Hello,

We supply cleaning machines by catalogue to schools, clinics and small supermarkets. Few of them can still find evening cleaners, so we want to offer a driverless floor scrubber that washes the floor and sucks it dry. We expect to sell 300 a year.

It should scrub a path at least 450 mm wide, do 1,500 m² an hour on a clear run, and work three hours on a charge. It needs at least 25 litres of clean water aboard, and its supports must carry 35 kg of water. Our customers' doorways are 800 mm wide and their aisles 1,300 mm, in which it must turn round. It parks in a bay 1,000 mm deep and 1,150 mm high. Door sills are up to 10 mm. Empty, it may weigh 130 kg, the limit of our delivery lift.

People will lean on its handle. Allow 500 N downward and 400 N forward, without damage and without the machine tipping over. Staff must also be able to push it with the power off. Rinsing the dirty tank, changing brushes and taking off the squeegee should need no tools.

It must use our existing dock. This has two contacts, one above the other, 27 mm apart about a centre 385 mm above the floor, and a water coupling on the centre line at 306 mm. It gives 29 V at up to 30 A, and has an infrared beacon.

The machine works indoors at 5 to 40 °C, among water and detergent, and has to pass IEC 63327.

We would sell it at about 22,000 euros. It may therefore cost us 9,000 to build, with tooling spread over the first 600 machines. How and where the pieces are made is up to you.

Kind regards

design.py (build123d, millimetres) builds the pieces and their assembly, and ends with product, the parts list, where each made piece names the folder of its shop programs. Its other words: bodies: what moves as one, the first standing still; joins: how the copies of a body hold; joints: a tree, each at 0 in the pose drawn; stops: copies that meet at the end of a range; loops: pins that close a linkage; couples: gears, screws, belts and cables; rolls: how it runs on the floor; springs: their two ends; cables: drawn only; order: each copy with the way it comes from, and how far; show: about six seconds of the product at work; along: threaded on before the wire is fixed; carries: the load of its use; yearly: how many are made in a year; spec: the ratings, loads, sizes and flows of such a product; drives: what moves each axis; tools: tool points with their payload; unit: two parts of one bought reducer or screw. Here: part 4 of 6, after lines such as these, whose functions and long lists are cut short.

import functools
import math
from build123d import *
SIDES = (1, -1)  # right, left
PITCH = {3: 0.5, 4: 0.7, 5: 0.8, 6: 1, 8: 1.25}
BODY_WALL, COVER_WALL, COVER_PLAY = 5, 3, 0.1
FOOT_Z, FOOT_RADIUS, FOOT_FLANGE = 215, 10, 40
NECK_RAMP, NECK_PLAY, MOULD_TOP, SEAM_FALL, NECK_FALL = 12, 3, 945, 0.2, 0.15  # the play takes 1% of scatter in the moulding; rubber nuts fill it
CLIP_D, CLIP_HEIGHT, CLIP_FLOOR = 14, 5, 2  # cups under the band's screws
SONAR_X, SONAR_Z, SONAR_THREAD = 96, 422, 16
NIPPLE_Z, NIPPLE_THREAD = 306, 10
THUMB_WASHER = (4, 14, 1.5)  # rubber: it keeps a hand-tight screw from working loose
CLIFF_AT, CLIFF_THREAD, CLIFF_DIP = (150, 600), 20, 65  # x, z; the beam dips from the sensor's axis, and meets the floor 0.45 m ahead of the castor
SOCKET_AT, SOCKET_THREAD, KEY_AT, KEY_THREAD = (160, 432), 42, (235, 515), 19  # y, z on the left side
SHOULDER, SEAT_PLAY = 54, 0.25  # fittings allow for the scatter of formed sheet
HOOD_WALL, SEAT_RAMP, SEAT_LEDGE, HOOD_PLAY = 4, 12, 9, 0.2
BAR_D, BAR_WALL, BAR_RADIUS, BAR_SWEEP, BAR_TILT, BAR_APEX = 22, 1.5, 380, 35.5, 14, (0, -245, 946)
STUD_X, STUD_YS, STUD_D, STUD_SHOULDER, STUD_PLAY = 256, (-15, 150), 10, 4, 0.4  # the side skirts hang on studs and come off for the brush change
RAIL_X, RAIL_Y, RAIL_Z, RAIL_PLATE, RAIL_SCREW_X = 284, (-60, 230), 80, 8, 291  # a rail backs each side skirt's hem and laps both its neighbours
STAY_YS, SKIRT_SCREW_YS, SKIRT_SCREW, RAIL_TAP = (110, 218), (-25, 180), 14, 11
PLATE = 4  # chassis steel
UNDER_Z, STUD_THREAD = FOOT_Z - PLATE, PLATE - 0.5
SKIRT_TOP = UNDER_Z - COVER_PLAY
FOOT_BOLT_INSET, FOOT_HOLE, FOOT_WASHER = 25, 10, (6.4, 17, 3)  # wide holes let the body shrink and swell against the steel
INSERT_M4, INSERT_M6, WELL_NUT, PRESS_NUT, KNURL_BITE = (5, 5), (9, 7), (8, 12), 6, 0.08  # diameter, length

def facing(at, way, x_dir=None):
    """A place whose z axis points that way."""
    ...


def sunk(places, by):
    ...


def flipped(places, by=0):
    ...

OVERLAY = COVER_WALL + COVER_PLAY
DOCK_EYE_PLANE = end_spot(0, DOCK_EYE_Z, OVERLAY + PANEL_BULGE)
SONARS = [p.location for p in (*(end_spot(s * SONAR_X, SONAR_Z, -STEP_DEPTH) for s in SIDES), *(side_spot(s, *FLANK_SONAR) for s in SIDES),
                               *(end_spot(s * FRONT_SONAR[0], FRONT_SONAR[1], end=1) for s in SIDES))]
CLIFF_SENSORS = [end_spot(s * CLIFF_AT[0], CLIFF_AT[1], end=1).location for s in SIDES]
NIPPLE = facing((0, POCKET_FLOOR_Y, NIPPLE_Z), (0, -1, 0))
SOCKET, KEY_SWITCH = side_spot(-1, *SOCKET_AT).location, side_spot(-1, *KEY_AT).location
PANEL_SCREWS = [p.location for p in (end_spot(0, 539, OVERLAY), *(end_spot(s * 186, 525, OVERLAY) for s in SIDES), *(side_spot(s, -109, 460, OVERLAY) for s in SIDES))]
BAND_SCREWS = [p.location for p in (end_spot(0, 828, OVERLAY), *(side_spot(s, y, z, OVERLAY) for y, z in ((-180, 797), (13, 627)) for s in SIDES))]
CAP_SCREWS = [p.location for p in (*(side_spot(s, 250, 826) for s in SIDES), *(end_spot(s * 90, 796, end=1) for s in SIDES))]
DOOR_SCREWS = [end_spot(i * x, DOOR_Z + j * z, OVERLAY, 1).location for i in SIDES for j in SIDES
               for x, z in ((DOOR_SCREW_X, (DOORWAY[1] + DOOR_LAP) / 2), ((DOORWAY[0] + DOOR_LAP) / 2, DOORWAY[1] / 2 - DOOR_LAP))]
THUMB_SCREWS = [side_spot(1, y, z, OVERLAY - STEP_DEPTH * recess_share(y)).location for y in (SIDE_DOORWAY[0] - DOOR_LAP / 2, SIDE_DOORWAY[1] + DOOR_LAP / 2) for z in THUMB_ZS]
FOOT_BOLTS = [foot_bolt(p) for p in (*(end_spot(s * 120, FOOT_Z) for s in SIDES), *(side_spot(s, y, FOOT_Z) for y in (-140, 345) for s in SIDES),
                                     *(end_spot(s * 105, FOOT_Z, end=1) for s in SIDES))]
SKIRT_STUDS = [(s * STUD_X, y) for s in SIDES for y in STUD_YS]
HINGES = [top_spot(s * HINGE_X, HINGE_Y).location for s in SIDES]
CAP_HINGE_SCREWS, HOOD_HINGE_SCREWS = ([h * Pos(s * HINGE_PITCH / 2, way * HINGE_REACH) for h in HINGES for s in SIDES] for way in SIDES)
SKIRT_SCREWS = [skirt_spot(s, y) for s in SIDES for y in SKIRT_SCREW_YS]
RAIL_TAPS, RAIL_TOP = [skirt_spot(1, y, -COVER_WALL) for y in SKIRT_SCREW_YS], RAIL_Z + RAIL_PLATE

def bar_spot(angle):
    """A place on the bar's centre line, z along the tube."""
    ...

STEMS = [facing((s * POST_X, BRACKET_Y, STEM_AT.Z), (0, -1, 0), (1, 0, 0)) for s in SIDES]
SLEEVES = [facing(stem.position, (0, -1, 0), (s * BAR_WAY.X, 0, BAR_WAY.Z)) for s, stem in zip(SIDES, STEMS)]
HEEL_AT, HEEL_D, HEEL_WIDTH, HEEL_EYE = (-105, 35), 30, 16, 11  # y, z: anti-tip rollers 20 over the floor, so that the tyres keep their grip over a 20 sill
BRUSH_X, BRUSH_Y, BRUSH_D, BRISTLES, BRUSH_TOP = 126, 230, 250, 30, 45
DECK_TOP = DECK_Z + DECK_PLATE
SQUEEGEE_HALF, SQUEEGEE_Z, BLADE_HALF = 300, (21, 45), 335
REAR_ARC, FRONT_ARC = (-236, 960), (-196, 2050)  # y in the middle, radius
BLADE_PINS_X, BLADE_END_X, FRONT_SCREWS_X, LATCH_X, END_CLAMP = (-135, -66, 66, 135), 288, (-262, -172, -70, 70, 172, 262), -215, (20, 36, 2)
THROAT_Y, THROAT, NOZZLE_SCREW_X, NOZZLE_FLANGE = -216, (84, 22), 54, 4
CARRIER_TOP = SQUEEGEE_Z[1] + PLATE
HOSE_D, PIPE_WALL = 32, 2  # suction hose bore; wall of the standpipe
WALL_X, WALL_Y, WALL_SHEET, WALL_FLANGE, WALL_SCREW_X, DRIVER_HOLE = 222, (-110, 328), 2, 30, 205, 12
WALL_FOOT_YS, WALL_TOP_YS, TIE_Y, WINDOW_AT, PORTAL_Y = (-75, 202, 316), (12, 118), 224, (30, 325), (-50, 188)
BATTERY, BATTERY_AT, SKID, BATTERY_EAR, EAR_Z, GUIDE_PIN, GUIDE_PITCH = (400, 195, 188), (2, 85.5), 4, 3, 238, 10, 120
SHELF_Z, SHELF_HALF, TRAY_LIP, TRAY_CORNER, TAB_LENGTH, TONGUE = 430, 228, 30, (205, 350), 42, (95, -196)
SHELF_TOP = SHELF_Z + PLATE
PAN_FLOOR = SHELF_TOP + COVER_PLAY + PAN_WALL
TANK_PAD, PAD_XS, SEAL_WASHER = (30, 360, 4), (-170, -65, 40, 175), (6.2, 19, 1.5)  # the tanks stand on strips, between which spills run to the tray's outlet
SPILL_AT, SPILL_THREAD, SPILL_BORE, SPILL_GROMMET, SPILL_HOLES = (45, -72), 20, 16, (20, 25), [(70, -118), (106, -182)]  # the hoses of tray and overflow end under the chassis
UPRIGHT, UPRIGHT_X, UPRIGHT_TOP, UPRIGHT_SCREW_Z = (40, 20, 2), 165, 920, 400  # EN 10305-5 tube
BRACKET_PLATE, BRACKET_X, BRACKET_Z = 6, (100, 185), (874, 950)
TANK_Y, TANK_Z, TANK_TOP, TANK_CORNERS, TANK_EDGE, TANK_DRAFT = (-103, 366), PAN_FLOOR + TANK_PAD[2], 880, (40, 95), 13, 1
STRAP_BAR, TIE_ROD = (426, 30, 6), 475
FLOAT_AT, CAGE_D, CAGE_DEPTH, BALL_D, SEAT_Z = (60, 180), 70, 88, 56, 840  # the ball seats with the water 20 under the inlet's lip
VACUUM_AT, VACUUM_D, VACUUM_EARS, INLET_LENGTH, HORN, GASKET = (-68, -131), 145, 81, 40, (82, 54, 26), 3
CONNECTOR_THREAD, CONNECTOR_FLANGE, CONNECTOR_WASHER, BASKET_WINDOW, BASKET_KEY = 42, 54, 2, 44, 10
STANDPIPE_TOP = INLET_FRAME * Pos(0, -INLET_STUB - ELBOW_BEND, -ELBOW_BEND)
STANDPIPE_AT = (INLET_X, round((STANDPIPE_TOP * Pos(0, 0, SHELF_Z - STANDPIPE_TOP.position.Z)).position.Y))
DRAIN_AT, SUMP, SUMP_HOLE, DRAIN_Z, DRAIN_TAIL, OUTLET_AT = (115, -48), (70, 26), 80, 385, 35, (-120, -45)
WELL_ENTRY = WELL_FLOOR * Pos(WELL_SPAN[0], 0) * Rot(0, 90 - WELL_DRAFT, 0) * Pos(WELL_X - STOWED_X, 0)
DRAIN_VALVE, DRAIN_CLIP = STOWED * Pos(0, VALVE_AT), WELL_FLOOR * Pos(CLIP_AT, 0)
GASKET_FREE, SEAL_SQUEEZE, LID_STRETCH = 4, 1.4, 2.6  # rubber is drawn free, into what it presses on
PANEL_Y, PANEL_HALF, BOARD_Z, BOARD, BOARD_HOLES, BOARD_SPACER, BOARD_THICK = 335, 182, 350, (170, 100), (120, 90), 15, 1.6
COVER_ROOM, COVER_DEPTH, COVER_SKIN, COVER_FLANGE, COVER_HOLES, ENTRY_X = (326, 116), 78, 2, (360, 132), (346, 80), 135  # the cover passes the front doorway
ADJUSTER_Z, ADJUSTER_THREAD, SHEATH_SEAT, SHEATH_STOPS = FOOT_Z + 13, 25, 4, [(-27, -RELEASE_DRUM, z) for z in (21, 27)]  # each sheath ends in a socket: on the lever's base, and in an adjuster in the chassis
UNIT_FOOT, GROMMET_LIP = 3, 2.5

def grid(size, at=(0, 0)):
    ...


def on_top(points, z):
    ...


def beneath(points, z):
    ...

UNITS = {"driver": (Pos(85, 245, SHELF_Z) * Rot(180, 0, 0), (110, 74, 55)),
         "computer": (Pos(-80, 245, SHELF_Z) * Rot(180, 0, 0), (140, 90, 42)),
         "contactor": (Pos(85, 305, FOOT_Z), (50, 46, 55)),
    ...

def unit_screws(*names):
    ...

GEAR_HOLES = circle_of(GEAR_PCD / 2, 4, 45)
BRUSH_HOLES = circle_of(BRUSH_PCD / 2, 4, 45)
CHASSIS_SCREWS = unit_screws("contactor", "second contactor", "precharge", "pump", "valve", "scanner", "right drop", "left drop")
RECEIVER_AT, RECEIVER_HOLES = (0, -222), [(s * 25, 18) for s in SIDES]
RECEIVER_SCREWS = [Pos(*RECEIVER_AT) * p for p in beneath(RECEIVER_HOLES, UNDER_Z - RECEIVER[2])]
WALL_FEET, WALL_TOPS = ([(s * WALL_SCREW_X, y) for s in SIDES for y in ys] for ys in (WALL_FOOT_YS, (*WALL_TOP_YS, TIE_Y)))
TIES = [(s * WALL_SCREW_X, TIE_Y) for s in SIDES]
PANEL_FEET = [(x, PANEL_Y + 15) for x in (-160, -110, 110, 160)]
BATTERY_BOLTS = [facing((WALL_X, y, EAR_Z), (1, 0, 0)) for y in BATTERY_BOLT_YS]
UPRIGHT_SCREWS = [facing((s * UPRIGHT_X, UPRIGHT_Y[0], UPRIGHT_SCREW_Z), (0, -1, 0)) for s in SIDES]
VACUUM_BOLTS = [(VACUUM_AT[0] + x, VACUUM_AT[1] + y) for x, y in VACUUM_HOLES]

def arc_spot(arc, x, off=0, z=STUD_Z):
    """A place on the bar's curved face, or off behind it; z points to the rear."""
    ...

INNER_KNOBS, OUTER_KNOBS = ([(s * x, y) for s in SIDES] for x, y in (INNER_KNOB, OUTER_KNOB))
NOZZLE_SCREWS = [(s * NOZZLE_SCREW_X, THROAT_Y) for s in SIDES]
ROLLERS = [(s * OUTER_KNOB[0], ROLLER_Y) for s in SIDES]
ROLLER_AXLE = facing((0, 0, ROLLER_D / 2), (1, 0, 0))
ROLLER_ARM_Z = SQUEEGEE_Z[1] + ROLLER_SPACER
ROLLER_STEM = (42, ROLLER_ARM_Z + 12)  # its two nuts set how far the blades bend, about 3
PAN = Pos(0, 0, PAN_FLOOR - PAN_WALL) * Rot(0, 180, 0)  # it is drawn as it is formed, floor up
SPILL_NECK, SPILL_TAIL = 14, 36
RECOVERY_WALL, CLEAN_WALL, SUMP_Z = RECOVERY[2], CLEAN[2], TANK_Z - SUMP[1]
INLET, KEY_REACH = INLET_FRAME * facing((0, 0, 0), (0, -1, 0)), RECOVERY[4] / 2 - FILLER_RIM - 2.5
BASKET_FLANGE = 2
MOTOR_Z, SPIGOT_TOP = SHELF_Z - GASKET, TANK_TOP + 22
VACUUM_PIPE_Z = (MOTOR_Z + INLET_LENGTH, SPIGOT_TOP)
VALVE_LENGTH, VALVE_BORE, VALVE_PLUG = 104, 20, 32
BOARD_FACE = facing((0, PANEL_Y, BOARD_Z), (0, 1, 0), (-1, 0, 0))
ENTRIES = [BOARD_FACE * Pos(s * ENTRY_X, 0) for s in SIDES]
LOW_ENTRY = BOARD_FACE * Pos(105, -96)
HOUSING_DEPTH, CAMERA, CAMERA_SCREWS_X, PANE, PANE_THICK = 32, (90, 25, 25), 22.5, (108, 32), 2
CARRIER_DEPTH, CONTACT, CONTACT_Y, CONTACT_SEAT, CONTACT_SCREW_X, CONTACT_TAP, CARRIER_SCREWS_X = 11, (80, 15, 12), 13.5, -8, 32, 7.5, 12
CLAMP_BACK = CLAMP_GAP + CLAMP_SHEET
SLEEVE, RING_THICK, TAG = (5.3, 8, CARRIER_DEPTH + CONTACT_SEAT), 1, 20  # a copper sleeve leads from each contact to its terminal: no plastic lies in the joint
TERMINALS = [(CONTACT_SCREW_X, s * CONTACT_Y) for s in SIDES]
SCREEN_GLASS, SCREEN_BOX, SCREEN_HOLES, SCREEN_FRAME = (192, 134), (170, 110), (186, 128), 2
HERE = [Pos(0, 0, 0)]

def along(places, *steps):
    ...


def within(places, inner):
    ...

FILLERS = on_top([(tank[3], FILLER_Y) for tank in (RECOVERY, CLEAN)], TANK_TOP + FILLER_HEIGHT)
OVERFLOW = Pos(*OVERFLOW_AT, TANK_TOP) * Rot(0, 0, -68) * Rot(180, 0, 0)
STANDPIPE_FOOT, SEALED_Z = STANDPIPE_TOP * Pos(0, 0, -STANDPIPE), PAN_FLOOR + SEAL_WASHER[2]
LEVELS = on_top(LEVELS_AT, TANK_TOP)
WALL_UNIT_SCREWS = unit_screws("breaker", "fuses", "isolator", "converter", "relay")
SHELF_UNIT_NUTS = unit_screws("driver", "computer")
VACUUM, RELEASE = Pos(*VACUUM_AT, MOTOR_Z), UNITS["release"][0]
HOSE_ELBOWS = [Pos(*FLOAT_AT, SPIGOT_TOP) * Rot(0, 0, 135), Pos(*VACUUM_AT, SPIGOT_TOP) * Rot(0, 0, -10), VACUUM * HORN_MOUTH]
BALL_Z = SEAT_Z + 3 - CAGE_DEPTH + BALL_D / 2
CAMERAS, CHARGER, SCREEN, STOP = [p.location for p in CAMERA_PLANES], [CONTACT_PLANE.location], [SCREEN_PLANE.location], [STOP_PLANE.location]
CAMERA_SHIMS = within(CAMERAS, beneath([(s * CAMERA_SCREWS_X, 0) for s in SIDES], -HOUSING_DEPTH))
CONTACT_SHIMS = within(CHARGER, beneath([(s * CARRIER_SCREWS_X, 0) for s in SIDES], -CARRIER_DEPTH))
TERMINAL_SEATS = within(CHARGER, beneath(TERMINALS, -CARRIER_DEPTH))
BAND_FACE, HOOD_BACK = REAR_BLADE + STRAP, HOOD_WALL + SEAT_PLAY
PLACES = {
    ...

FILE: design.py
    "Band latch": [arc_spot(REAR_ARC, LATCH_X - 22, BAND_FACE)],
    "Latch catch": [arc_spot(REAR_ARC, LATCH_X + 17, BAND_FACE)],
    "Suction nozzle": HERE,
    "Nozzle screw": on_top(NOZZLE_SCREWS, SQUEEGEE_Z[1] + NOZZLE_FLANGE),
    "Inner knob": on_top(INNER_KNOBS, CARRIER_TOP),
    "Outer knob": on_top(OUTER_KNOBS, ROLLER_ARM_Z + PLATE),
    "Roller spacer": on_top(OUTER_KNOBS, SQUEEGEE_Z[1]),
    "Roller arm": on_top(OUTER_KNOBS, ROLLER_ARM_Z),
    "Roller fork": on_top(ROLLERS, 0),
    "Support wheel": within(on_top(ROLLERS, 0), [ROLLER_AXLE * Pos(0, 0, -6.5)]),
    "Lower stem nut": beneath(ROLLERS, ROLLER_ARM_Z),
    "Upper stem nut": on_top(ROLLERS, ROLLER_ARM_Z + PLATE),
    # bay
    "Battery": [Pos(*BATTERY_AT, FOOT_Z)],
    "Battery bolt": along(BATTERY_BOLTS, BATTERY_EAR),
    "Battery nut": flipped(BATTERY_BOLTS, WALL_SHEET),
    "Traction driver": [UNITS["driver"][0]],
    "Contactor": [UNITS[name][0] for name in ("contactor", "second contactor")],
    "Precharge resistor": [UNITS["precharge"][0]],
    "Breaker": [UNITS["breaker"][0]],
    "Fuse block": [UNITS["fuses"][0]],
    "Charge isolator": [UNITS["isolator"][0]],
    "Laser scanner": [UNITS["scanner"][0]],
    "Drop sensor": [UNITS[name][0] for name in ("right drop", "left drop")],
    "Unit screw": CHASSIS_SCREWS,
    "Dock receiver": [Pos(*RECEIVER_AT, UNDER_Z)],
    "Receiver screw": RECEIVER_SCREWS,
    "Right wall": HERE,
    "Left wall": HERE,
    "Clinch nut": beneath(WALL_TOPS, SHELF_Z - WALL_SHEET),
    "Wall screw": on_top(WALL_FEET, FOOT_Z + WALL_SHEET),
    "Water pump": [UNITS["pump"][0]],
    "Water valve": [UNITS["valve"][0]],
    "Converter": [UNITS["converter"][0]],
    "Safety relay": [UNITS["relay"][0]],
    "Wall unit nut": flipped(WALL_UNIT_SCREWS, UNIT_FOOT + WALL_SHEET),
    "Wall unit screw": WALL_UNIT_SCREWS,
    "Electrics plate": HERE,
    "Entry grommet": sunk(ENTRIES + [LOW_ENTRY], PLATE),
    "Plate screw": on_top(PANEL_FEET, FOOT_Z + PLATE),
    "Board spacer": within([BOARD_FACE], on_top(grid(BOARD_HOLES), 0)),
    "Control board": along([BOARD_FACE], BOARD_SPACER),
    "Board screw": within([BOARD_FACE], on_top(grid(BOARD_HOLES), BOARD_SPACER + BOARD_THICK)),
    "Electrics cover": [BOARD_FACE],
    "Cover screw": within([BOARD_FACE], on_top(grid(COVER_HOLES), COVER_SKIN)),
    # tanks
    "Shelf": HERE,
    "Drip tray": [PAN],
    "Tray sleeve": on_top(WALL_TOPS, SHELF_TOP),
    "Sealing washer": on_top(WALL_TOPS, PAN_FLOOR),
    "Sump seal": [Pos(*DRAIN_AT, SHELF_Z)],
    "Tray outlet": [Pos(*SPILL_AT, PAN_FLOOR)],
    "Outlet nut": beneath([SPILL_AT], SHELF_Z),
    "Tank pad": on_top([(x, sum(TANK_Y) / 2) for x in PAD_XS], PAN_FLOOR),
    "Shelf screw": on_top([at for at in WALL_TOPS if at not in TIES], SEALED_Z),
    "Tab nut": flipped(UPRIGHT_SCREWS, UPRIGHT[1] + PLATE),
    "Crush sleeve": flipped(UPRIGHT_SCREWS),
    "Upright screw": UPRIGHT_SCREWS,
    "Shelf stud": sunk(SHELF_UNIT_NUTS, UNIT_FOOT + PLATE),
    "Shelf unit nut": SHELF_UNIT_NUTS,
    "Recovery tank": HERE,
    "Clean tank": HERE,
    "Tie rod": on_top(TIES, SHELF_Z - 8 + TIE_ROD),
    "Tie nut": on_top(TIES, SEALED_Z),
    "Tank strap": [Pos(0, TIE_Y, TANK_TOP)],
    "Strap nut": on_top(TIES, TANK_TOP + STRAP_BAR[2]),
    "Float seal": beneath([FLOAT_AT], TANK_TOP),
    "Standpipe grommet": beneath([STANDPIPE_AT], SHELF_TOP),
    "Standpipe": [STANDPIPE_FOOT],
    "Standpipe elbow": [STANDPIPE_TOP],
    "Inlet pipe": [INLET],
    "Tank connector": along([INLET], 0.8 * CONNECTOR_WASHER),
    "Connector washer": sunk([INLET], 0.1 * CONNECTOR_WASHER),
    "Connector nut": flipped([INLET], RECOVERY_WALL),
    "Outlet seal": beneath([OUTLET_AT], TANK_TOP),
    "Drain seal": [Pos(*DRAIN_AT, SUMP_Z)],
    "Drain elbow": [Pos(*DRAIN_AT, SUMP_Z)],
    "Drain valve": [DRAIN_VALVE],
    "Drain handle": [DRAIN_VALVE],
    "Drain cap": [DRAIN_VALVE * facing((0, VALVE_LENGTH / 2, 0), (0, 1, 0))],
    "Drain clip": [DRAIN_CLIP],
    "Clip screw": along([DRAIN_CLIP], UNIT_FOOT),
    "Clip nut": flipped([DRAIN_CLIP], COVER_WALL),
    "Drain grommet": flipped([WELL_ENTRY]),
    "Strainer": [Pos(*OUTLET_AT, TANK_TOP)],
    "Overflow seal": [OVERFLOW],
    "Overflow elbow": [OVERFLOW],
    "Debris basket": FILLERS[:1],
    "Fill sieve": FILLERS[1:],
    "Tank lid": along(FILLERS[1:], BASKET_FLANGE),
    "Cleaning lid": along(FILLERS[:1], BASKET_FLANGE),
    "Level seal": flipped(LEVELS[1:]),
    "Long level seal": flipped(LEVELS[:1]),
    "Level sensor": along(LEVELS, GROMMET_LIP),
    "Float cage": [Pos(*FLOAT_AT, SEAT_Z)],
    "Float ball": [Pos(*FLOAT_AT, BALL_Z)],
    "Vacuum gasket": sunk([VACUUM], (GASKET_FREE - GASKET) / 2),
    "Vacuum motor": [VACUUM],
    "Vacuum fan": [VACUUM],

    "Vacuum stud": beneath(VACUUM_BOLTS, SHELF_TOP),
    "Vacuum nut": beneath(VACUUM_BOLTS, MOTOR_Z - 3),
    "Vacuum cuff": [Pos(*VACUUM_AT, VACUUM_PIPE_Z[0] - 28)],
    "Vacuum pipe": [Pos(*VACUUM_AT, VACUUM_PIPE_Z[0])],
    "Hose elbow": HOSE_ELBOWS,
    "Release base": [RELEASE],
    "Release lever": [RELEASE],
    "Release screw": unit_screws("release"),
    "Sounder": [UNITS["sounder"][0]],
    "Sounder screw": unit_screws("sounder"),
    "Computer": [UNITS["computer"][0]],
    # body
    "Body": HERE,
    "Foot insert": on_top(FOOT_BOLTS, FOOT_Z + BODY_WALL),
    "Cover insert": sunk(PANEL_SCREWS + BAND_SCREWS + DOOR_SCREWS + THUMB_SCREWS, OVERLAY),
    "Well nut": sunk(CAP_SCREWS, COVER_WALL + NECK_PLAY),
    "Camera housing": CAMERAS,
    "Camera window": CAMERAS,
    "Depth camera": sunk(CAMERAS, HOUSING_DEPTH - COVER_WALL),
    "Housing shim": CAMERA_SHIMS,
    "Camera clamp": CAMERAS,
    "Camera screw": along(CAMERA_SHIMS, CLAMP_BACK),
    "Contact carrier": CHARGER,
    "Contact": within(CHARGER, on_top([(0, s * CONTACT_Y) for s in SIDES], CONTACT_SEAT)),
    "Contact screw": within(CHARGER, beneath([(-x, y) for x, y in TERMINALS], -CARRIER_DEPTH)),
    "Contact sleeve": flipped(TERMINAL_SEATS),
    "Ring terminal": TERMINAL_SEATS,
    "Terminal screw": along(TERMINAL_SEATS, RING_THICK),
    "Carrier shim": CONTACT_SHIMS,
    "Contact clamp": CHARGER,
    "Clamp screw": along(CONTACT_SHIMS, CLAMP_BACK),
    "Sonar": SONARS,
    "Sonar nut": flipped(SONARS[:2], BODY_WALL + 0.08) + flipped(SONARS[2:], BODY_WALL + 0.2),
    "Cliff sensor": CLIFF_SENSORS,
    "Cliff nut": flipped(CLIFF_SENSORS, BODY_WALL + 0.5),
    "Fill nipple": [NIPPLE],
    "Fill elbow": flipped([NIPPLE], BODY_WALL),
    "Charge socket": [SOCKET],
    "Socket nut": flipped([SOCKET], BODY_WALL),
    "Key switch": [KEY_SWITCH],
    "Key nut": flipped([KEY_SWITCH], BODY_WALL),
    "Rear skirt": HERE,
    "Right skirt": HERE,
    "Left skirt": HERE,
    "Front skirt": HERE,
    "Skirt stud": beneath(SKIRT_STUDS, UNDER_Z),
    "Skirt rail": [*HERE, Pos(0, 0, RAIL_Z + RAIL_TOP) * Rot(0, 180, 0)],
    "Rail screw": beneath([(s * RAIL_SCREW_X, y) for s in SIDES for y in STAY_YS], RAIL_Z),
    "Skirt washer": SKIRT_SCREWS,
    "Skirt screw": along(SKIRT_SCREWS, THUMB_WASHER[2]),
    "Foot washer": beneath(FOOT_BOLTS, SKIRT_TOP - COVER_WALL),
    "Foot bolt": beneath(FOOT_BOLTS, SKIRT_TOP - COVER_WALL - FOOT_WASHER[2]),
    "Bumper strip": HERE,
    "Band": HERE,
    "Band bead": HERE,
    "Band clip": BAND_SCREWS,
    "Band screw": along(BAND_SCREWS, CLIP_FLOOR),
    "Rear panel": HERE,
    "Panel screw": PANEL_SCREWS,
    "Dock camera": [DOCK_EYE_PLANE.location],
    "Door": HERE,
    "Door screw": along(DOOR_SCREWS, COVER_PLAY / 2),
    "Side door": HERE,
    "Thumb washer": THUMB_SCREWS,
    "Thumb screw": along(THUMB_SCREWS, THUMB_WASHER[2]),
    # cap, push bar and hood
    "Cap": HERE,
    "Cap screw": CAP_SCREWS,
    "Push bar": HERE,
    "Bar stem": STEMS,
    "Bar plug": [bar_spot(BAR_SWEEP), *flipped([bar_spot(-BAR_SWEEP)])],
    "Post sleeve": SLEEVES,
    "Bar screw": flipped(STEMS, BRACKET_PLATE),
    "Hood": HERE,
    "Fixed leaf": HINGES,
    "Moving leaf": HINGES,
    "Cap hinge screw": along(CAP_HINGE_SCREWS, 3),
    "Cap hinge nut": flipped(CAP_HINGE_SCREWS, COVER_WALL + SEAT_PLAY),
    "Hood hinge screw": along(HOOD_HINGE_SCREWS, 3),
    "Hood hinge nut": flipped(HOOD_HINGE_SCREWS, HOOD_BACK),
    "Screen": SCREEN,
    "Screen glass": SCREEN,
    "Screen seal": SCREEN,
    "Screen frame": sunk(SCREEN, HOOD_BACK + SCREEN_FRAME),
    "Screen screw": within(SCREEN, beneath(grid(SCREEN_HOLES), -HOOD_BACK - SCREEN_FRAME)),
    "Stop switch": STOP,
    "Stop head": STOP,
    "Stop nut": flipped(STOP, HOOD_BACK),
}


def copies(name, piece):
    return [place * piece for place in PLACES[name]]


def named(name, *numbers):
    """The names of these copies of a piece, or of all."""
    return [f"{name}-{k}" for k in numbers or range(1, len(PLACES[name]) + 1)]


def every(*names):
    return [copy for name in names for copy in named(name)]


def half(name, side):
    """The numbers of a piece's copies on the first (right) or second (left) side."""
    count = len(PLACES[name]) // 2
    return range((side - 1) * count + 1, side * count + 1)


def of_side(side, *names):
    return [copy for name in names for copy in named(name, *half(name, side))]


# ---------------------------------------------------------------- pieces
def made(folder, material, finish, **more):
    return {"folder": folder, "material": material, "finish": finish, **more}


def bought(name, material, finish, grams, **more):
    return {"bought": name, "material": material, "finish": finish, "grams": grams, **more}


def stainless(name):
    return {"bought": name, "material": "stainless steel", "finish": BRIGHT}


def thread(d, pitch, z0, z1, male=True, at=(0, 0)):
    return [{"male": male, "d": d, "pitch": pitch, "from": [*at, z0], "to": [*at, z1]}]


def tapped(d, points, z0, z1):
    return [t for at in points for t in thread(d, PITCH[d], z0, z1, False, at)]


def shoulder_screw(length, grams):
    return bought(f"shoulder screw 10 x {length}, M8, ISO 7379, A2", "stainless steel", BRIGHT, grams, threads=thread(8, 1.25, -2.8, -13))


STEEL, INOX, BAR_ALLOY, SHEET_ALLOY = "mild steel S235", "stainless steel 304", "aluminium 6061-T6", "aluminium 5052-H32"
WHITE, BLUE, BLACK, ORANGE, RED = "#e9ece8 plastic", "#8ea7b8 plastic", "#17181a plastic", "#f2582a plastic", "#d8455a rubber"
POWDER, BLUE_POWDER, BRIGHT = "#33363a paint", "#8ea7b8 paint", "stainless steel"
TRACTION_UNIT = "brushless motor 24 V 200 W 3000 rpm with planetary gearbox 30:1, spring brake with hand release and 1024 line encoder"
BRUSH_DRIVE = "DC gear motor 24 V 150 W 180 rpm, sealed output shaft 14 mm, with thermal cut-out"
ACTUATOR_UNIT = "electric linear actuator 24 V, 500 N, 10 mm/s, stroke 50, with adjustable end switches and position feedback"
VACUUM_UNIT = "bypass vacuum motor 24 V 350 W, 12 kPa, 145 mm, inlet tube and tangential outlet"
CASTOR_UNIT = "sealed washdown swivel castor 75 mm, 90 kg"
WHEEL_UNIT = "drive wheel 200 x 50, polyurethane on aluminium, bore 20 with keyway"
BRUSH_UNIT = "disc scrubbing brush 250 mm, hexagon drive 30"
ROLLER_UNIT = "fixed stem castor 30 x 13, M8"
FLOAT_UNIT = "float shut-off, ball 56 in its cage"
HINGE_UNIT = "torque hinge 40 x 64, 2 N m"
SCREEN_UNIT = "touch screen 9 inch, 12 V 8 W"
STOP_UNIT = "sealed emergency stop button 22 mm, 40 mm head, twist release, 2 NC"
VALVE_UNIT = "hand ball valve DN20 with hose tails"
RELEASE_UNIT = "latching hand lever for two Bowden cables, with sheath stops and interlock switch"
FLANGED_INSERT = bought("knurled flanged insert M4", "brass", "brass", 1.5, threads=tapped(4, [(0, 0)], -3, 2))

PIECES = {
    "Chassis plate": made("chassis_plate", STEEL, POWDER),
    "Cheek": made("cheek", STEEL, POWDER),
    "Cross plate": made("cross_plate", STEEL, POWDER),
    "Front rib": made("front_rib", STEEL, POWDER),
    "Stringer": made("stringer", STEEL, POWDER),
    "Link lug": made("link_lug", STEEL, POWDER),
    "Actuator post": made("actuator_post", STEEL, POWDER),
    "Castor tower": made("castor_tower", STEEL, POWDER),
    "Skirt stay": made("skirt_stay", STEEL, POWDER),
    "Handle upright": made("handle_upright", STEEL, POWDER),
    "Handle bracket": made("handle_bracket", STEEL, POWDER),
    "Castor plate": bought(CASTOR_UNIT, "zinc steel", "zinc steel", 153),
    "Castor fork": bought(CASTOR_UNIT, "zinc steel", "zinc steel", 194),
    "Castor wheel": bought(CASTOR_UNIT, "polyurethane", "grey plastic", 87),
    "Castor bolt": stainless("ISO7380 M8x25"),
    "Castor nut": stainless("ISO7040 M8"),
    "Heel roller": bought("nylon roller 30 x 16, bore 10, 100 kg static", "PA6", BLACK, 11),
    "Heel axle": shoulder_screw(HEEL_WIDTH, 24),
    "Heel nut": stainless("ISO7040 M8"),
    "Chassis nut": {"bought": "CLINCH M6"},
    "Chassis grommet": bought("open grommet 32 x 36 x 4", "rubber EPDM", "black rubber", 4),
    "Lead grommet": bought("open grommet 12 x 16 x 4", "rubber EPDM", "black rubber", 1.5),
    "Spill grommet": bought("open grommet 20 x 25 x 4", "rubber EPDM", "black rubber", 3),
    "Exhaust grommet": bought("open grommet 38 x 46 x 4", "rubber EPDM", "black rubber", 6),
    "Suction grommet": bought("open grommet 60 x 64 x 4", "rubber EPDM", "black rubber", 7),
    "Silencer": made("silencer", "ABS", BLACK),
    "Silencer liner": made("silencer_liner", "foam", "dark grey rubber"),
    "Silencer screw": stainless("ISO7380 M4x8"),
    "Cable adjuster": bought("Bowden cable adjuster M6 x 25 for 5 mm sheath", "brass", "nickel", 8, threads=thread(6, 1, 0, -ADJUSTER_THREAD)),
    "Adjuster nut": stainless("ISO4032 M6"),
    "Traction gearbox": bought(TRACTION_UNIT, "steel", "zinc steel", 850, threads=tapped(5, GEAR_HOLES, -PLATE, -PLATE - 14)),
    "Gearbox output": bought(TRACTION_UNIT, "steel", "steel", 180),
    "Traction stator": bought(TRACTION_UNIT, "steel", "black paint", 950),
    "Traction rotor": bought(TRACTION_UNIT, "steel", "steel", 370),
    "Traction brake": bought(TRACTION_UNIT, "steel", "zinc steel", 400),
    "Brake arm": bought(TRACTION_UNIT, "steel", "zinc steel", 27),
    "Traction encoder": bought(TRACTION_UNIT, "PA6", BLACK, 50),
    "Bearing housing": made("bearing_housing", BAR_ALLOY, "aluminium"),
    "Bearing outer ring": bought("BEARING 6204", "steel", "steel", 80),
    "Bearing inner ring": bought("BEARING 6204", "steel", "steel", 30),
    "Bearing shim": bought("shim ring 37 x 47 x 0.5, steel, DIN 988", "steel", "steel", 2.5),
    "Shaft seal": bought("radial shaft seal DIN 3760 A 25 x 40 x 7", "rubber NBR", "black rubber", 8),
    "Wheel shaft": made("wheel_shaft", "stainless steel 303", "stainless steel"),
    "Circlip": bought("external circlip DIN 471 20 x 1.2", "spring steel", "blackened steel", 1.3),
    "Wheel key": bought("parallel key DIN 6885 A 6 x 6 x 20", "stainless steel", "steel", 5),
    "Gearbox key": bought("parallel key DIN 6885 A 5 x 5 x 20", "stainless steel", "steel", 4),
    "Housing screw": stainless("ISO4762 M5x25"),
    "Wheel centre": bought(WHEEL_UNIT, "aluminium", "aluminium", 950),
    "Tyre": bought(WHEEL_UNIT, "polyurethane", "#5c5242 rubber", 480),
    "Wheel washer": bought("penny washer M8 x 30", "stainless steel", BRIGHT, 8),
    "Wheel screw": stainless("ISO7380 M8x16"),
    "Deck plate": made("deck_plate", INOX, BRIGHT),
    "Deck rim": made("deck_rim", INOX, BRIGHT),
    "Deck mast": made("deck_mast", INOX, BRIGHT),
    "Deck ear": made("deck_ear", INOX, BRIGHT),
    "Splash curtain": made("splash_curtain", "rubber EPDM", "black rubber"),
    "Curtain sleeve": bought("spacer sleeve 4.2 x 6 x 4", "stainless steel", BRIGHT, 0.5),
    "Curtain washer": bought("penny washer M4 x 16", "stainless steel", BRIGHT, 1.5),
    "Curtain screw": stainless("ISO7380 M4x16"),
    "Curtain nut": stainless("ISO10511 M4"),
    "Link": made("link", BAR_ALLOY, "aluminium"),
    "Link bush": bought("flanged polymer bush 10 x 12 x 10", "acetal (POM)", "#d9cf9a plastic", 0.7),
    "Lug pivot": shoulder_screw(10, 20),
    "Lug nut": stainless("ISO7040 M8"),
    "Mast pivot": shoulder_screw(10, 20),
    "Mast nut": stainless("ISO7040 M8"),
    "Arm pivot": shoulder_screw(10, 20),
    "Arm nut": stainless("ISO7040 M8"),
    "Carrier pivot": shoulder_screw(10, 20),
    "Carrier nut": stainless("ISO7040 M8"),
    "Brush motor": bought(BRUSH_DRIVE, "steel", "black paint", 3400, threads=tapped(6, BRUSH_HOLES, DECK_TOP, DECK_TOP + 14)),
    "Brush shaft": bought(BRUSH_DRIVE, "stainless steel", "steel", 330, threads=tapped(5, [(0, 0)], BRISTLES + 0.5, BRISTLES + 15)),
    "Brush motor screw": stainless("ISO7380 M6x12"),
    "Hub key": bought("parallel key DIN 6885 A 5 x 5 x 20", "stainless steel", "steel", 4),
    "Brush hub": made("brush_hub", BAR_ALLOY, "aluminium"),
    "Hub magnet": bought("MAGNET 10x3", "neodymium", "nickel", 1.8),
    "Hub washer": bought("penny washer M5 x 20", "stainless steel", BRIGHT, 3.5),
    "Hub screw": stainless("ISO7380 M5x12"),
    "Brush disc": bought(BRUSH_UNIT, "PP", "dark grey plastic", 480),
    "Brush bristles": bought(BRUSH_UNIT, "nylon", "white plastic", 260),
    "Brush ring": bought(BRUSH_UNIT, "stainless steel 430", BRIGHT, 32),
    "Water jet": bought("barbed elbow 8 mm with snap-in spout", "acetal (POM)", "white plastic", 6),
    "Water tee": bought("barbed tee 8 mm with snap-in foot", "acetal (POM)", "white plastic", 8),
    "Actuator": bought(ACTUATOR_UNIT, "aluminium", "aluminium", 670),
    "Actuator rod": bought(ACTUATOR_UNIT, "stainless steel", "chrome", 217),
    "Actuator pin": bought("shoulder screw 6 x 30, M5, ISO 7379, hardened, nickel plated", "steel", "nickel", 10, threads=thread(5, 0.8, 0, -9.5)),
    "Actuator nut": stainless("ISO7040 M5"),
    "Float pin": bought("shoulder screw 6 x 35, M5, ISO 7379, hardened, nickel plated", "steel", "nickel", 11, threads=thread(5, 0.8, 0, -9.5)),
    "Float washer": bought("polymer thrust washer 6 x 14 x 1.5", "acetal (POM)", "#d9cf9a plastic", 0.3),
    "Float nut": stainless("ISO7040 M5"),
    "Lift arm": made("lift_arm", INOX, BRIGHT),
    "Arm ear": made("arm_ear", INOX, BRIGHT),
    "Arm bush": bought("flanged polymer bush 10 x 12 x 7", "acetal (POM)", "#d9cf9a plastic", 0.5),
    "Carrier": made("carrier", INOX, BRIGHT),
    "Carrier bush": bought("flanged polymer bush 10 x 12 x 10", "acetal (POM)", "#d9cf9a plastic", 0.7),
    "Thrust pad": made("thrust_pad", "acetal (POM)", BLACK),
    "Slide washer": bought("polymer thrust washer 10 x 24 x 1", "acetal (POM)", "#d9cf9a plastic", 0.5),
    "Long anchor": bought("spring anchor post M5 x 28", "stainless steel", BRIGHT, 5.5, threads=thread(5, 0.8, 0, -PLATE)),
    "Short anchor": bought("spring anchor post M5 x 19", "stainless steel", BRIGHT, 4, threads=thread(5, 0.8, 0, -PLATE)),
    "Centring spring": made("centring_spring", INOX, BRIGHT),
    "Squeegee bar": made("squeegee_bar", BAR_ALLOY, "aluminium"),
    "Blade pin": bought("grooved pin 6 x 16, ISO 8740, A2", "stainless steel", BRIGHT, 3.5),
    "Rear blade": made("rear_blade", "rubber NR", RED),
    "Front blade": made("front_blade", "rubber NR", RED),
    "Long band": made("long_band", INOX, BRIGHT),
    "Short band": made("short_band", INOX, BRIGHT),
    "Front band": made("front_band", INOX, BRIGHT),
    "End clamp": made("end_clamp", INOX, BRIGHT),
    "End screw": stainless("ISO7380 M5x16"),
    "Blade screw": stainless("ISO7380 M4x12"),
    "Band latch": bought("weld-on toggle latch 70 mm", "stainless steel 304", BRIGHT, 22),
    "Latch catch": bought("weld-on catch plate for toggle latch", "stainless steel 304", BRIGHT, 5),
    "Suction nozzle": made("suction_nozzle", "PA12", BLACK),
    "Nozzle screw": stainless("ISO7380 M5x16"),
    "Inner knob": bought("four-wing knob 50, stainless stud M8 x 20", "PA6", ORANGE, 30, threads=thread(8, 1.25, 0, -20)),
    "Outer knob": bought("four-wing knob 50, stainless stud M8 x 40", "PA6", ORANGE, 37, threads=thread(8, 1.25, 0, -40)),
    "Roller spacer": bought("spacer sleeve 8.4 x 20 x 20", "aluminium", "aluminium", 14),
    "Roller arm": made("roller_arm", INOX, BRIGHT),
    "Roller fork": bought(ROLLER_UNIT, "stainless steel", BRIGHT, 45, threads=thread(8, 1.25, *ROLLER_STEM)),
    "Support wheel": bought(ROLLER_UNIT, "polyurethane", "#4a4438 rubber", 10),
    "Lower stem nut": stainless("ISO4035 M8"),
    "Upper stem nut": stainless("ISO4035 M8"),
    "Battery": bought("slide-in LiFePO4 battery pack 25.6 V 120 Ah with BMS protection, thermistor, coulomb counter, CAN and switched charge port", "steel", "#2b4a3c paint", 23000),
    "Battery bolt": stainless("ISO7380 M6x12"),
    "Battery nut": {"bought": "CLINCH M6"},
    "Traction driver": bought("dual brushless servo driver 24 V 2 x 15 A, 30 A peak, CAN, brake outputs, safe torque off and forward inhibit inputs, overvoltage chopper", "aluminium", "black paint", 550),
    "Contactor": bought("sealed DC contactor 24 V 150 A with mirror contact", "PA6", BLACK, 300),
    "Precharge resistor": bought("aluminium-clad resistor 4.7 ohm, size HS50", "aluminium", "aluminium", 45),
    "Breaker": bought("DC circuit breaker 100 A with rocker", "PA6", "dark grey plastic", 150),
    "Fuse block": bought("three-way panel fuse block 58 V with bolt-down fuses 40 A, 10 A and 40 A", "PA6", BLACK, 130),
    "Charge isolator": bought("dual ideal diode module 36 V 2 x 40 A with a status output for each input", "aluminium", "black paint", 160),
    "Laser scanner": bought("2D lidar sensor 12 V 3 W, 25 m, Ethernet", "PC", BLACK, 170),
    "Drop sensor": bought("time-of-flight cliff sensor 12 V", "ABS", BLACK, 20),
    "Unit screw": stainless("ISO7380 M4x8"),
    "Dock receiver": bought("infrared docking sensor bar 12 V", "PC", BLACK, 30),
    "Receiver screw": stainless("ISO7380 M4x12"),
    "Right wall": made("right_wall", STEEL, POWDER),
    "Left wall": made("left_wall", STEEL, POWDER),
    "Clinch nut": {"bought": "CLINCH M6"},
    "Wall screw": stainless("ISO7380 M6x10"),
    "Water pump": bought("diaphragm water pump 24 V 20 W, 1.5 L/min", "PP", BLACK, 600),
    "Water valve": bought("water solenoid valve 24 V 5 W, IP65, closed at rest", "PA6", "dark grey plastic", 160),
    "Converter": bought("DC-DC converter 24 V to 12 V 120 W, fused, remote on", "aluminium", "aluminium", 300),
    "Safety relay": bought("two-channel safety relay 24 V with safety edge input, contactor feedback loop and one on-delayed output", "PA6", "#e0b818 plastic", 220),
    "Wall unit nut": {"bought": "CLINCH M4"},
    "Wall unit screw": stainless("ISO7380 M4x8"),
    "Electrics plate": made("electrics_plate", SHEET_ALLOY, "aluminium"),
    "Entry grommet": bought("open grommet 32 x 36 x 4", "rubber EPDM", "black rubber", 4),
    "Plate screw": stainless("ISO7380 M6x12"),
    "Board spacer": bought("hexagon standoff M3 x 15, male and female", "brass", "nickel", 3, threads=thread(3, 0.5, 0, -6) + tapped(3, [(0, 0)], BOARD_SPACER, BOARD_SPACER - 8)),
    "Control board": made("control_board", "FR4", "green"),
    "Board screw": stainless("ISO7380 M3x8"),
    "Electrics cover": made("electrics_cover", "ABS V0", "grey plastic"),
    "Cover screw": stainless("ISO7380 M4x6"),
    "Shelf": made("shelf", SHEET_ALLOY, "aluminium"),
    "Drip tray": made("drip_tray", "ABS", "grey plastic"),
    "Tray sleeve": bought("spacer sleeve 6.2 x 10 x 2", "stainless steel", BRIGHT, 0.8),
    "Sealing washer": bought("bonded sealing washer M6 x 19", "stainless steel", BRIGHT, 2.5),
    "Sump seal": bought("tank grommet for 70 mm pipe", "rubber EPDM", "black rubber", 20),
    "Tray outlet": bought("flush drain outlet M20 x 1.5 with bonded gasket and 16 mm hose tail", "PP", BLACK, 4, threads=thread(SPILL_THREAD, 1.5, 0, -SPILL_NECK)),
    "Outlet nut": bought("back nut M20 x 1.5", "PA6", BLACK, 1.5, threads=thread(SPILL_THREAD, 1.5, 0, 6, False)),
    "Tank pad": made("tank_pad", "rubber EPDM", "black rubber"),
    "Shelf screw": stainless("ISO7380 M6x16"),
    "Tab nut": {"bought": "CLINCH M6"},
    "Crush sleeve": bought("spacer sleeve 6.2 x 9 x 18", "stainless steel", BRIGHT, 5),
    "Upright screw": stainless("ISO7380 M6x30"),
    "Shelf stud": {"bought": "STUD M4x16"},
    "Shelf unit nut": stainless("ISO10511 M4"),
    "Recovery tank": made("recovery_tank", "HDPE", "dark grey plastic"),
    "Clean tank": made("clean_tank", "HDPE", "#dfe6e8 plastic"),
    "Tie rod": stainless(f"ROD M6x{TIE_ROD}"),
    "Tie nut": stainless("ISO4032 M6"),
    "Tank strap": made("tank_strap", SHEET_ALLOY, "aluminium"),
    "Strap nut": stainless("ISO7040 M6"),
    "Float seal": bought("tank grommet for 32 mm pipe", "rubber EPDM", "black rubber", 8),
    "Standpipe grommet": bought("open grommet 32 x 40 x 4", "rubber EPDM", "black rubber", 6),
    "Standpipe": made("standpipe", "PVC", "grey plastic"),
    "Standpipe elbow": bought("solvent weld elbow 32 mm", "PVC", "grey plastic", 45),
    "Inlet pipe": made("inlet_pipe", "PVC", "grey plastic"),
    "Tank connector": bought("solvent weld tank connector 32 mm, M42 x 1.5", "PVC", "grey plastic", 30, threads=thread(CONNECTOR_THREAD, 1.5, 0, -20)),
    "Connector washer": bought("rubber washer 42 x 54 x 2", "rubber EPDM", "black rubber", 2),
    "Connector nut": bought("back nut M42 x 1.5", "PVC", "grey plastic", 8, threads=thread(CONNECTOR_THREAD, 1.5, 0, 8, False)),
    "Outlet seal": bought("tank grommet for 25 mm pipe", "rubber EPDM", "black rubber", 6),
    "Drain seal": bought("long tank grommet for 25 mm pipe", "rubber EPDM", "black rubber", 7),
    "Drain elbow": bought("barbed tank elbow 25 mm", "PP", BLACK, 22),
    "Drain valve": bought(VALVE_UNIT, "PVC", "grey plastic", 55),
    "Drain handle": bought(VALVE_UNIT, "PVC", ORANGE, 28),
    "Drain cap": bought("push-on hose cap 25 mm on a tether", "rubber EPDM", "black rubber", 8),
    "Drain clip": bought("stand-off pipe clip 25 mm", "PP", BLACK, 5),
    "Clip screw": stainless("ISO7380 M4x8"),
    "Clip nut": FLANGED_INSERT,
    "Drain grommet": bought("open grommet 31 x 36 x 3", "rubber EPDM", "black rubber", 4),
    "Strainer": bought("tank-top strainer 80 mesh with dip tube and non-return fill port", "PP", "white plastic", 70),
    "Overflow seal": bought("tank grommet for 16 mm pipe", "rubber EPDM", "black rubber", 4),
    "Overflow elbow": bought("barbed tank elbow 16 mm", "PP", BLACK, 8),
    "Debris basket": bought("side-entry strainer basket 135 x 140 with locating rib", "PP", "#e0b818 plastic", 100),
    "Fill sieve": bought("strainer basket 85 x 140", "PP", "#e0b818 plastic", 55),
    "Tank lid": bought("push-on tank cap 110", "rubber EPDM", "black rubber", 100),
    "Cleaning lid": bought("push-on tank cap 160 with moulded-in stiffening disc", "rubber EPDM", "black rubber", 220),
    "Level seal": bought("tank grommet for 20 mm pipe", "rubber EPDM", "black rubber", 5),
    "Long level seal": bought("long tank grommet for 20 mm pipe", "rubber EPDM", "black rubber", 6),
    "Level sensor": bought("ultrasonic level sensor 12 V with barbed stem", "PP", BLACK, 25),
    "Float cage": bought(FLOAT_UNIT, "PP", "white plastic", 80),
    "Float ball": bought(FLOAT_UNIT, "PP", ORANGE, 14),
    "Vacuum gasket": made("vacuum_gasket", "rubber EPDM", "black rubber"),
    "Vacuum motor": bought(VACUUM_UNIT, "steel", "zinc steel", 1450),
    "Vacuum fan": bought(VACUUM_UNIT, "aluminium", "aluminium", 450),
    "Vacuum stud": {"bought": "STUD M6x20"},
    "Vacuum nut": stainless("ISO7040 M6"),
    "Vacuum cuff": bought("push-fit pipe sleeve 32 x 70", "rubber EPDM", "black rubber", 50),
    "Vacuum pipe": made("vacuum_pipe", "PVC", "grey plastic"),
    "Hose elbow": bought("push-fit elbow 32 mm with hose tail", "rubber EPDM", "black rubber", 28),
    "Release base": bought(RELEASE_UNIT, "PA6", BLACK, 45),
    "Release lever": bought(RELEASE_UNIT, "steel", "#e0b818 paint", 90),
    "Release screw": stainless("ISO7380 M4x8"),
    "Sounder": bought("sealed piezo sounder 12 V 0.5 W, 95 dB at 1 m", "ABS", BLACK, 20),
    "Sounder screw": stainless("ISO7380 M4x8"),
    "Computer": bought("fanless navigation computer 12 V 40 W with IMU, CAN and 4G", "aluminium", "dark grey paint", 800),
    "Body": made("body", "HDPE", WHITE),
    "Foot insert": bought("knurled flanged insert M6 x 7", "brass", "brass", 5, threads=tapped(6, [(0, 0)], -BODY_WALL, 2)),
    "Cover insert": {"bought": "INSERT M4x5"},
    "Well nut": bought("rubber well nut M4 x 12 with brass thread", "rubber EPDM", "black rubber", 1.5, threads=tapped(4, [(0, 0)], NECK_PLAY - WELL_NUT[1], -3)),
    "Camera housing": made("camera_housing", "ABS", BLACK),
    "Camera window": made("camera_window", "acrylic", "#14171c plastic"),
    "Depth camera": bought("stereo depth camera 90 x 25 x 25, USB 5 V", "aluminium", "aluminium", 72, threads=tapped(3, [(s * CAMERA_SCREWS_X, 0) for s in SIDES], 0, 5)),
    "Housing shim": bought("peelable shim washer 3.2 x 9 x 1.5", "stainless steel", BRIGHT, 0.6),
    "Camera clamp": made("camera_clamp", INOX, BRIGHT),
    "Camera screw": stainless("ISO7380 M3x10"),
    "Contact carrier": made("contact_carrier", "PBT-GF30 V0", "#5a3218 plastic"),
    "Contact": made("contact", "copper", "copper"),
    "Contact screw": stainless("ISO7380 M5x8"),
    "Contact sleeve": bought("spacer sleeve 5.3 x 8 x 3, tinned copper", "copper", "copper", 0.8),
    "Ring terminal": bought("ring terminal M5, 6 mm2", "copper", "nickel", 3),
    "Terminal screw": stainless("ISO7380 M5x10"),
    "Carrier shim": bought("peelable shim washer 3.2 x 9 x 1.5", "stainless steel", BRIGHT, 0.6),
    "Contact clamp": made("contact_clamp", INOX, BRIGHT),
    "Clamp screw": stainless("TAPPING 2.9x9.5"),
    "Sonar": bought("ultrasonic sensor M16, 12 V, trigger input and open-collector echo", "PBT", "#77797a plastic", 15, threads=thread(SONAR_THREAD, 1, 0, -22)),
    "Sonar nut": bought("panel nut M16 x 1", "PA6", BLACK, 1, threads=thread(SONAR_THREAD, 1, 0, 4, False)),
    "Cliff sensor": bought("time-of-flight cliff sensor M20 with angled head, 12 V, 1.2 m", "ABS", BLACK, 25, threads=thread(CLIFF_THREAD, 1, 0, -18)),
    "Cliff nut": bought("panel nut M20 x 1", "PA6", BLACK, 1, threads=thread(CLIFF_THREAD, 1, 0, 4, False)),
    "Fill nipple": bought("bulkhead coupling nipple M10 x 1", "stainless steel", BRIGHT, 16, threads=thread(NIPPLE_THREAD, 1, 0, -14)),
    "Fill elbow": bought("barbed elbow 8 mm, female M10 x 1", "acetal (POM)", "white plastic", 5, threads=thread(NIPPLE_THREAD, 1, 0, 11, False)),
    "Charge socket": bought("two-pole panel charging socket 29 V 30 A with interlock contact", "PA6", "#a9adad plastic", 45, threads=thread(SOCKET_THREAD, 1.5, 0, -24)),
    "Socket nut": bought("panel nut M42 x 1.5", "PA6", BLACK, 4, threads=thread(SOCKET_THREAD, 1.5, 0, 6, False)),
    "Key switch": bought("key switch 19 mm, 24 V 2 A", "zinc", "chrome", 35, threads=thread(KEY_THREAD, 1, 0, -26)),
    "Key nut": bought("panel nut M19 x 1", "brass", "nickel", 4, threads=thread(KEY_THREAD, 1, 0, 3, False)),
    "Rear skirt": made("rear_skirt", "ABS", BLUE),
    "Right skirt": made("right_skirt", "ABS", BLUE),
    "Left skirt": made("left_skirt", "ABS", BLUE),
    "Front skirt": made("front_skirt", "ABS", BLUE),
    "Skirt stud": bought(f"low head shoulder screw {STUD_D} x {STUD_SHOULDER}, M5, A2", "stainless steel", BRIGHT, 8, threads=thread(5, 0.8, 0, -STUD_THREAD)),
    "Skirt rail": made("skirt_rail", BAR_ALLOY, "aluminium"),
    "Rail screw": stainless("ISO7380 M4x16"),
    "Skirt washer": bought("rubber washer 4 x 14 x 1.5", "rubber EPDM", "black rubber", 0.3),
    "Skirt screw": bought("low knurled thumb screw M4 x 14, A2, nylon-coated head", "stainless steel", BLUE, 6, threads=thread(4, 0.7, 0, -SKIRT_SCREW)),
    "Foot washer": bought("thick washer DIN 7349 6.4 x 17 x 3", "stainless steel", BRIGHT, 4.6),
    "Foot bolt": stainless("ISO7380 M6x16"),
    "Bumper strip": bought("self-adhesive safety edge switch 40 x 30, 8k2, 22 of overtravel", "rubber EPDM", "black rubber", 280),
    "Band": made("band", "ABS", BLACK),
    "Band bead": bought("self-adhesive half-round rubbing strip 16 x 7", "rubber EPDM", "#2a2b2d rubber", 105),
    "Band clip": bought("cup washer M4 x 14", "PA6", BLACK, 0.6),
    "Band screw": {**stainless("ISO7380 M4x10"), "finish": "blackened steel"},
    "Rear panel": made("rear_panel", "ABS", WHITE),
    "Panel screw": stainless("ISO7380 M4x8"),
    "Dock camera": bought("infrared docking camera with bezel, USB 5 V", "ABS", BLACK, 25),
    "Door": made("door", "ABS", WHITE),
    "Door screw": stainless("ISO7380 M4x8"),
    "Side door": made("side_door", "ABS", WHITE),
    "Thumb washer": bought("rubber washer 4 x 14 x 1.5", "rubber EPDM", "black rubber", 0.3),
    "Thumb screw": bought("low knurled thumb screw DIN 653 M4 x 10, A2", "stainless steel", BRIGHT, 6, threads=thread(4, 0.7, 0, -10)),
    "Cap": made("cap", "ABS", BLUE),
    "Cap screw": stainless("ISO7380 M4x16"),
    "Push bar": made("push_bar", STEEL, BLUE_POWDER),
    "Bar stem": made("bar_stem", STEEL, BLUE_POWDER),
    "Bar plug": bought("ribbed, domed tube plug 22 x 1.5", "LDPE", BLUE, 4),
    "Post sleeve": made("post_sleeve", "rubber EPDM", "black rubber"),
    "Bar screw": stainless("ISO7380 M8x20"),
    "Hood": made("hood", "ABS", BLUE),
    "Fixed leaf": bought(HINGE_UNIT, "zinc", "dark grey paint", 32),
    "Moving leaf": bought(HINGE_UNIT, "zinc", "dark grey paint", 28),
    "Cap hinge screw": stainless("ISO7380 M4x10"),
    "Cap hinge nut": FLANGED_INSERT,
    "Hood hinge screw": stainless("ISO7380 M4x10"),
    "Hood hinge nut": FLANGED_INSERT,
    "Screen": bought(SCREEN_UNIT, "aluminium", "#3a3f46 paint", 520, threads=tapped(3, grid(SCREEN_HOLES), -HOOD_WALL, 0)),
    "Screen glass": bought(SCREEN_UNIT, "glass", "#a9aaa6 plastic", 65),
    "Screen seal": bought(SCREEN_UNIT, "silicone", "black rubber", 4),
    "Screen frame": made("screen_frame", SHEET_ALLOY, "aluminium"),
    "Screen screw": stainless("ISO7380 M3x6"),
    "Stop switch": bought(STOP_UNIT, "PA6", BLACK, 42, threads=thread(22, 1.5, 0, -40)),
    "Stop head": bought(STOP_UNIT, "PA6", "red plastic", 14),
    "Stop nut": bought("fixing ring M22 x 1.5", "PA6", "grey plastic", 4, threads=thread(22, 1.5, 0, 6, False)),
}

# ---------------------------------------------------------------- what moves, and what holds
X, Y, Z, LEFT, BACK, DOWN = [1, 0, 0], [0, 1, 0], [0, 0, 1], [-1, 0, 0], [0, -1, 0], [0, 0, -1]
HANDS = ((1, "right", 1), (2, "left", -1))  # copy, word, sign of x
LINKS = ["lower right link", "lower left link", "upper right link", "upper left link"]
BODIES = {
    "frame": ["Chassis plate-1"],
    **{f"{hand} wheel": of_side(k, "Wheel shaft", "Gearbox output", "Bearing inner ring", "Circlip", "Wheel key", "Gearbox key", "Wheel centre", "Tyre", "Wheel washer", "Wheel screw")
       for k, hand, _ in HANDS},
    **{f"{hand} rotor": named("Traction rotor", k) for k, hand, _ in HANDS},
    **{f"{hand} brake arm": named("Brake arm", k) for k, hand, _ in HANDS},
    "release lever": ["Release lever-1"],
    "drain handle": ["Drain handle-1"],
    "castor fork": ["Castor fork-1"],
    "castor wheel": ["Castor wheel-1"],
    **{f"{hand} heel roller": named("Heel roller", k) for k, hand, _ in HANDS},
    **{link: named("Link", k) + named("Link bush", k, k + len(LINKS)) for k, link in enumerate(LINKS, 1)},
    "deck": every("Deck plate", "Deck rim", "Deck mast", "Deck ear", "Curtain sleeve", "Curtain washer", "Curtain screw", "Curtain nut", "Mast pivot", "Mast nut", "Brush motor",
                  "Brush motor screw", "Water jet", "Water tee"),
    **{f"{hand} curtain": named("Splash curtain", k) for k, hand, _ in HANDS},
    **{f"{load} pin": of_side(k, "Float pin", "Float washer", "Float nut") for k, load in enumerate(("deck", "squeegee"), 1)},
    **{f"{hand} brush": of_side(k, "Brush shaft", "Hub key", "Brush hub", "Hub magnet", "Hub washer", "Hub screw", "Brush disc", "Brush bristles", "Brush ring") for k, hand, _ in HANDS},
    "deck actuator": ["Actuator-1"],
    "deck rod": ["Actuator rod-1"],
    "squeegee actuator": ["Actuator-2"],
    "squeegee rod": ["Actuator rod-2"],
    "lift arm": every("Lift arm", "Arm ear", "Arm bush", "Carrier pivot", "Carrier nut", "Thrust pad", "Slide washer", "Long anchor", "Centring spring"),
    "squeegee": every("Carrier", "Carrier bush", "Short anchor", "Squeegee bar", "Blade pin", "Rear blade", "Front blade", "Long band", "Short band", "Front band", "End clamp",
                      "End screw", "Blade screw", "Band latch", "Latch catch", "Suction nozzle", "Nozzle screw", "Inner knob", "Outer knob", "Roller spacer", "Roller arm",
                      "Roller fork", "Lower stem nut", "Upper stem nut"),
    **{f"{hand} support wheel": named("Support wheel", k) for k, hand, _ in HANDS},
    "fan": ["Vacuum fan-1"],
    "float": ["Float ball-1"],
    "hood": every("Hood", "Moving leaf", "Hood hinge screw", "Hood hinge nut", "Screen", "Screen glass", "Screen seal", "Screen frame", "Screen screw", "Stop switch", "Stop head", "Stop nut"),
}


def joined(how, piece, *others):
    """Each copy of a piece with its share of the other copies."""
    ours = named(piece)
    return [[copy, others[k * len(others) // len(ours)], how] for k, copy in enumerate(ours)]


RIGHT_UNIT_SCREWS, LEFT_UNIT_SCREWS = range(1, 7), range(7, len(WALL_UNIT_SCREWS) + 1)
JOINS = [
    # MIG fillets on the chassis and push bar, TIG on stainless, spot welds on the bands
    *[j for piece in ("Cheek", "Cross plate", "Front rib", "Stringer", "Link lug", "Actuator post", "Castor tower", "Skirt stay", "Handle upright") for j in joined("weld", piece, "Chassis plate-1")],
    *joined("weld", "Cheek", "Cross plate-1"), *joined("weld", "Cheek", "Front rib-1"), *joined("weld", "Link lug", "Cross plate-1"),
    *joined("weld", "Stringer", "Cross plate-1"), *joined("weld", "Stringer", "Front rib-1"), *joined("weld", "Castor tower", "Front rib-1"), *joined("weld", "Skirt stay", *named("Cheek")),
    *[j for piece in ("Deck rim", "Deck mast", "Deck ear") for j in joined("weld", piece, "Deck plate-1")],
    *joined("weld", "Arm ear", "Lift arm-1"), *joined("weld", "Bar stem", "Push bar-1"), *joined("weld", "Handle bracket", *named("Handle upright")),
    *joined("weld", "Band latch", "Short band-1"), *joined("weld", "Latch catch", "Long band-1"),
    # Every screw that goes into metal without a lock nut takes medium threadlocker; only those that turn are listed
    *joined("glue", "Wheel screw", *named("Wheel shaft")), *joined("glue", "Hub screw", *named("Brush shaft")),
    *joined("press", "Bearing outer ring", *named("Bearing housing")), *joined("press", "Shaft seal", *named("Bearing housing")),
    *joined("press", "Bearing inner ring", *named("Wheel shaft")), *joined("snap", "Circlip", *named("Wheel shaft")),
    *joined("press", "Link bush", *named("Link") * 2), *joined("press", "Arm bush", "Lift arm-1"), *joined("press", "Carrier bush", "Carrier-1"),
    *joined("glue", "Hub magnet", *named("Brush hub")), *joined("magnet", "Hub magnet", *named("Brush ring")),
    *joined("snap", "Water jet", "Deck plate-1"), *joined("snap", "Water tee", "Deck plate-1"), *joined("snap", "Drain valve", "Drain clip-1"),
    *joined("snap", "Drain grommet", "Side door-1"), *joined("press", "Clip nut", "Side door-1"), *joined("press", "Drain cap", "Drain valve-1"),
    *joined("glue", "Silencer liner", "Silencer-1"), *joined("glue", "Tank pad", "Drip tray-1"), *joined("snap", "Sump seal", "Shelf-1"), *joined("snap", "Standpipe grommet", "Shelf-1"),
    *joined("press", "Blade pin", "Squeegee bar-1"), *joined("press", "Bar plug", "Push bar-1"),
    *[j for piece in ("Chassis grommet", "Lead grommet", "Spill grommet", "Exhaust grommet", "Suction grommet") for j in joined("snap", piece, "Chassis plate-1")],
    *joined("snap", "Entry grommet", "Electrics plate-1"),
    *joined("press", "Clinch nut", "Right wall-1", "Left wall-1"), *joined("press", "Battery nut", "Right wall-1"), *joined("press", "Chassis nut", "Chassis plate-1"),
    *[[nut, wall, "press"] for wall, numbers in (("Right wall-1", RIGHT_UNIT_SCREWS), ("Left wall-1", LEFT_UNIT_SCREWS)) for nut in named("Wall unit nut", *numbers)],
    *[j for piece in ("Tab nut", "Shelf stud", "Vacuum stud") for j in joined("press", piece, "Shelf-1")],
    # The body's inserts are set hot into drilled holes, those of the foot with their flanges inside; the tanks have none
    *joined("press", "Foot insert", "Body-1"), *joined("press", "Cover insert", "Body-1"), *joined("press", "Well nut", "Body-1"),
    *joined("press", "Tank lid", "Clean tank-1"), *joined("press", "Cleaning lid", "Recovery tank-1"),  # stretched over the necks, and pulled off by hand to fill or rinse
    *[j for piece in ("Float seal", "Drain seal", "Long level seal") for j in joined("snap", piece, "Recovery tank-1")],
    *joined("snap", "Outlet seal", "Clean tank-1"), *joined("snap", "Level seal", "Clean tank-1"), *joined("snap", "Overflow seal", "Clean tank-1"),
    *joined("press", "Float cage", "Float seal-1"), *joined("press", "Overflow elbow", "Overflow seal-1"),
    *joined("glue", "Inlet pipe", "Tank connector-1"), *joined("glue", "Standpipe elbow", "Inlet pipe-1"), *joined("glue", "Standpipe elbow", "Standpipe-1"),
    *joined("press", "Drain elbow", "Drain seal-1"), *joined("press", "Strainer", "Outlet seal-1"),
    *joined("press", "Vacuum cuff", "Vacuum motor-1"), *joined("press", "Vacuum pipe", "Vacuum cuff-1"), *joined("press", "Hose elbow", "Float cage-1", "Vacuum pipe-1", "Vacuum motor-1"),

    *joined("press", "Level sensor", "Long level seal-1", "Level seal-1"), *joined("press", "Cap hinge nut", "Cap-1"), *joined("press", "Hood hinge nut", "Hood-1"),
    *joined("glue", "Band bead", "Band-1"),
    *joined("glue", "Camera window", *named("Camera housing")), *joined("glue", "Dock camera", "Rear panel-1"), *joined("glue", "Bumper strip", "Front skirt-1"),
]


def joint(name, on, moves, at, axis, kind="hinge", **more):
    return {"name": name, "type": kind, "on": on, "moves": moves, "at": list(at), "axis": axis, **more}


HOOD_OPEN = 109
FLOAT_RISE = SEAT_Z - math.sqrt(BALL_D ** 2 - (HOSE_D - 2 * PIPE_WALL) ** 2) / 2 - BALL_Z
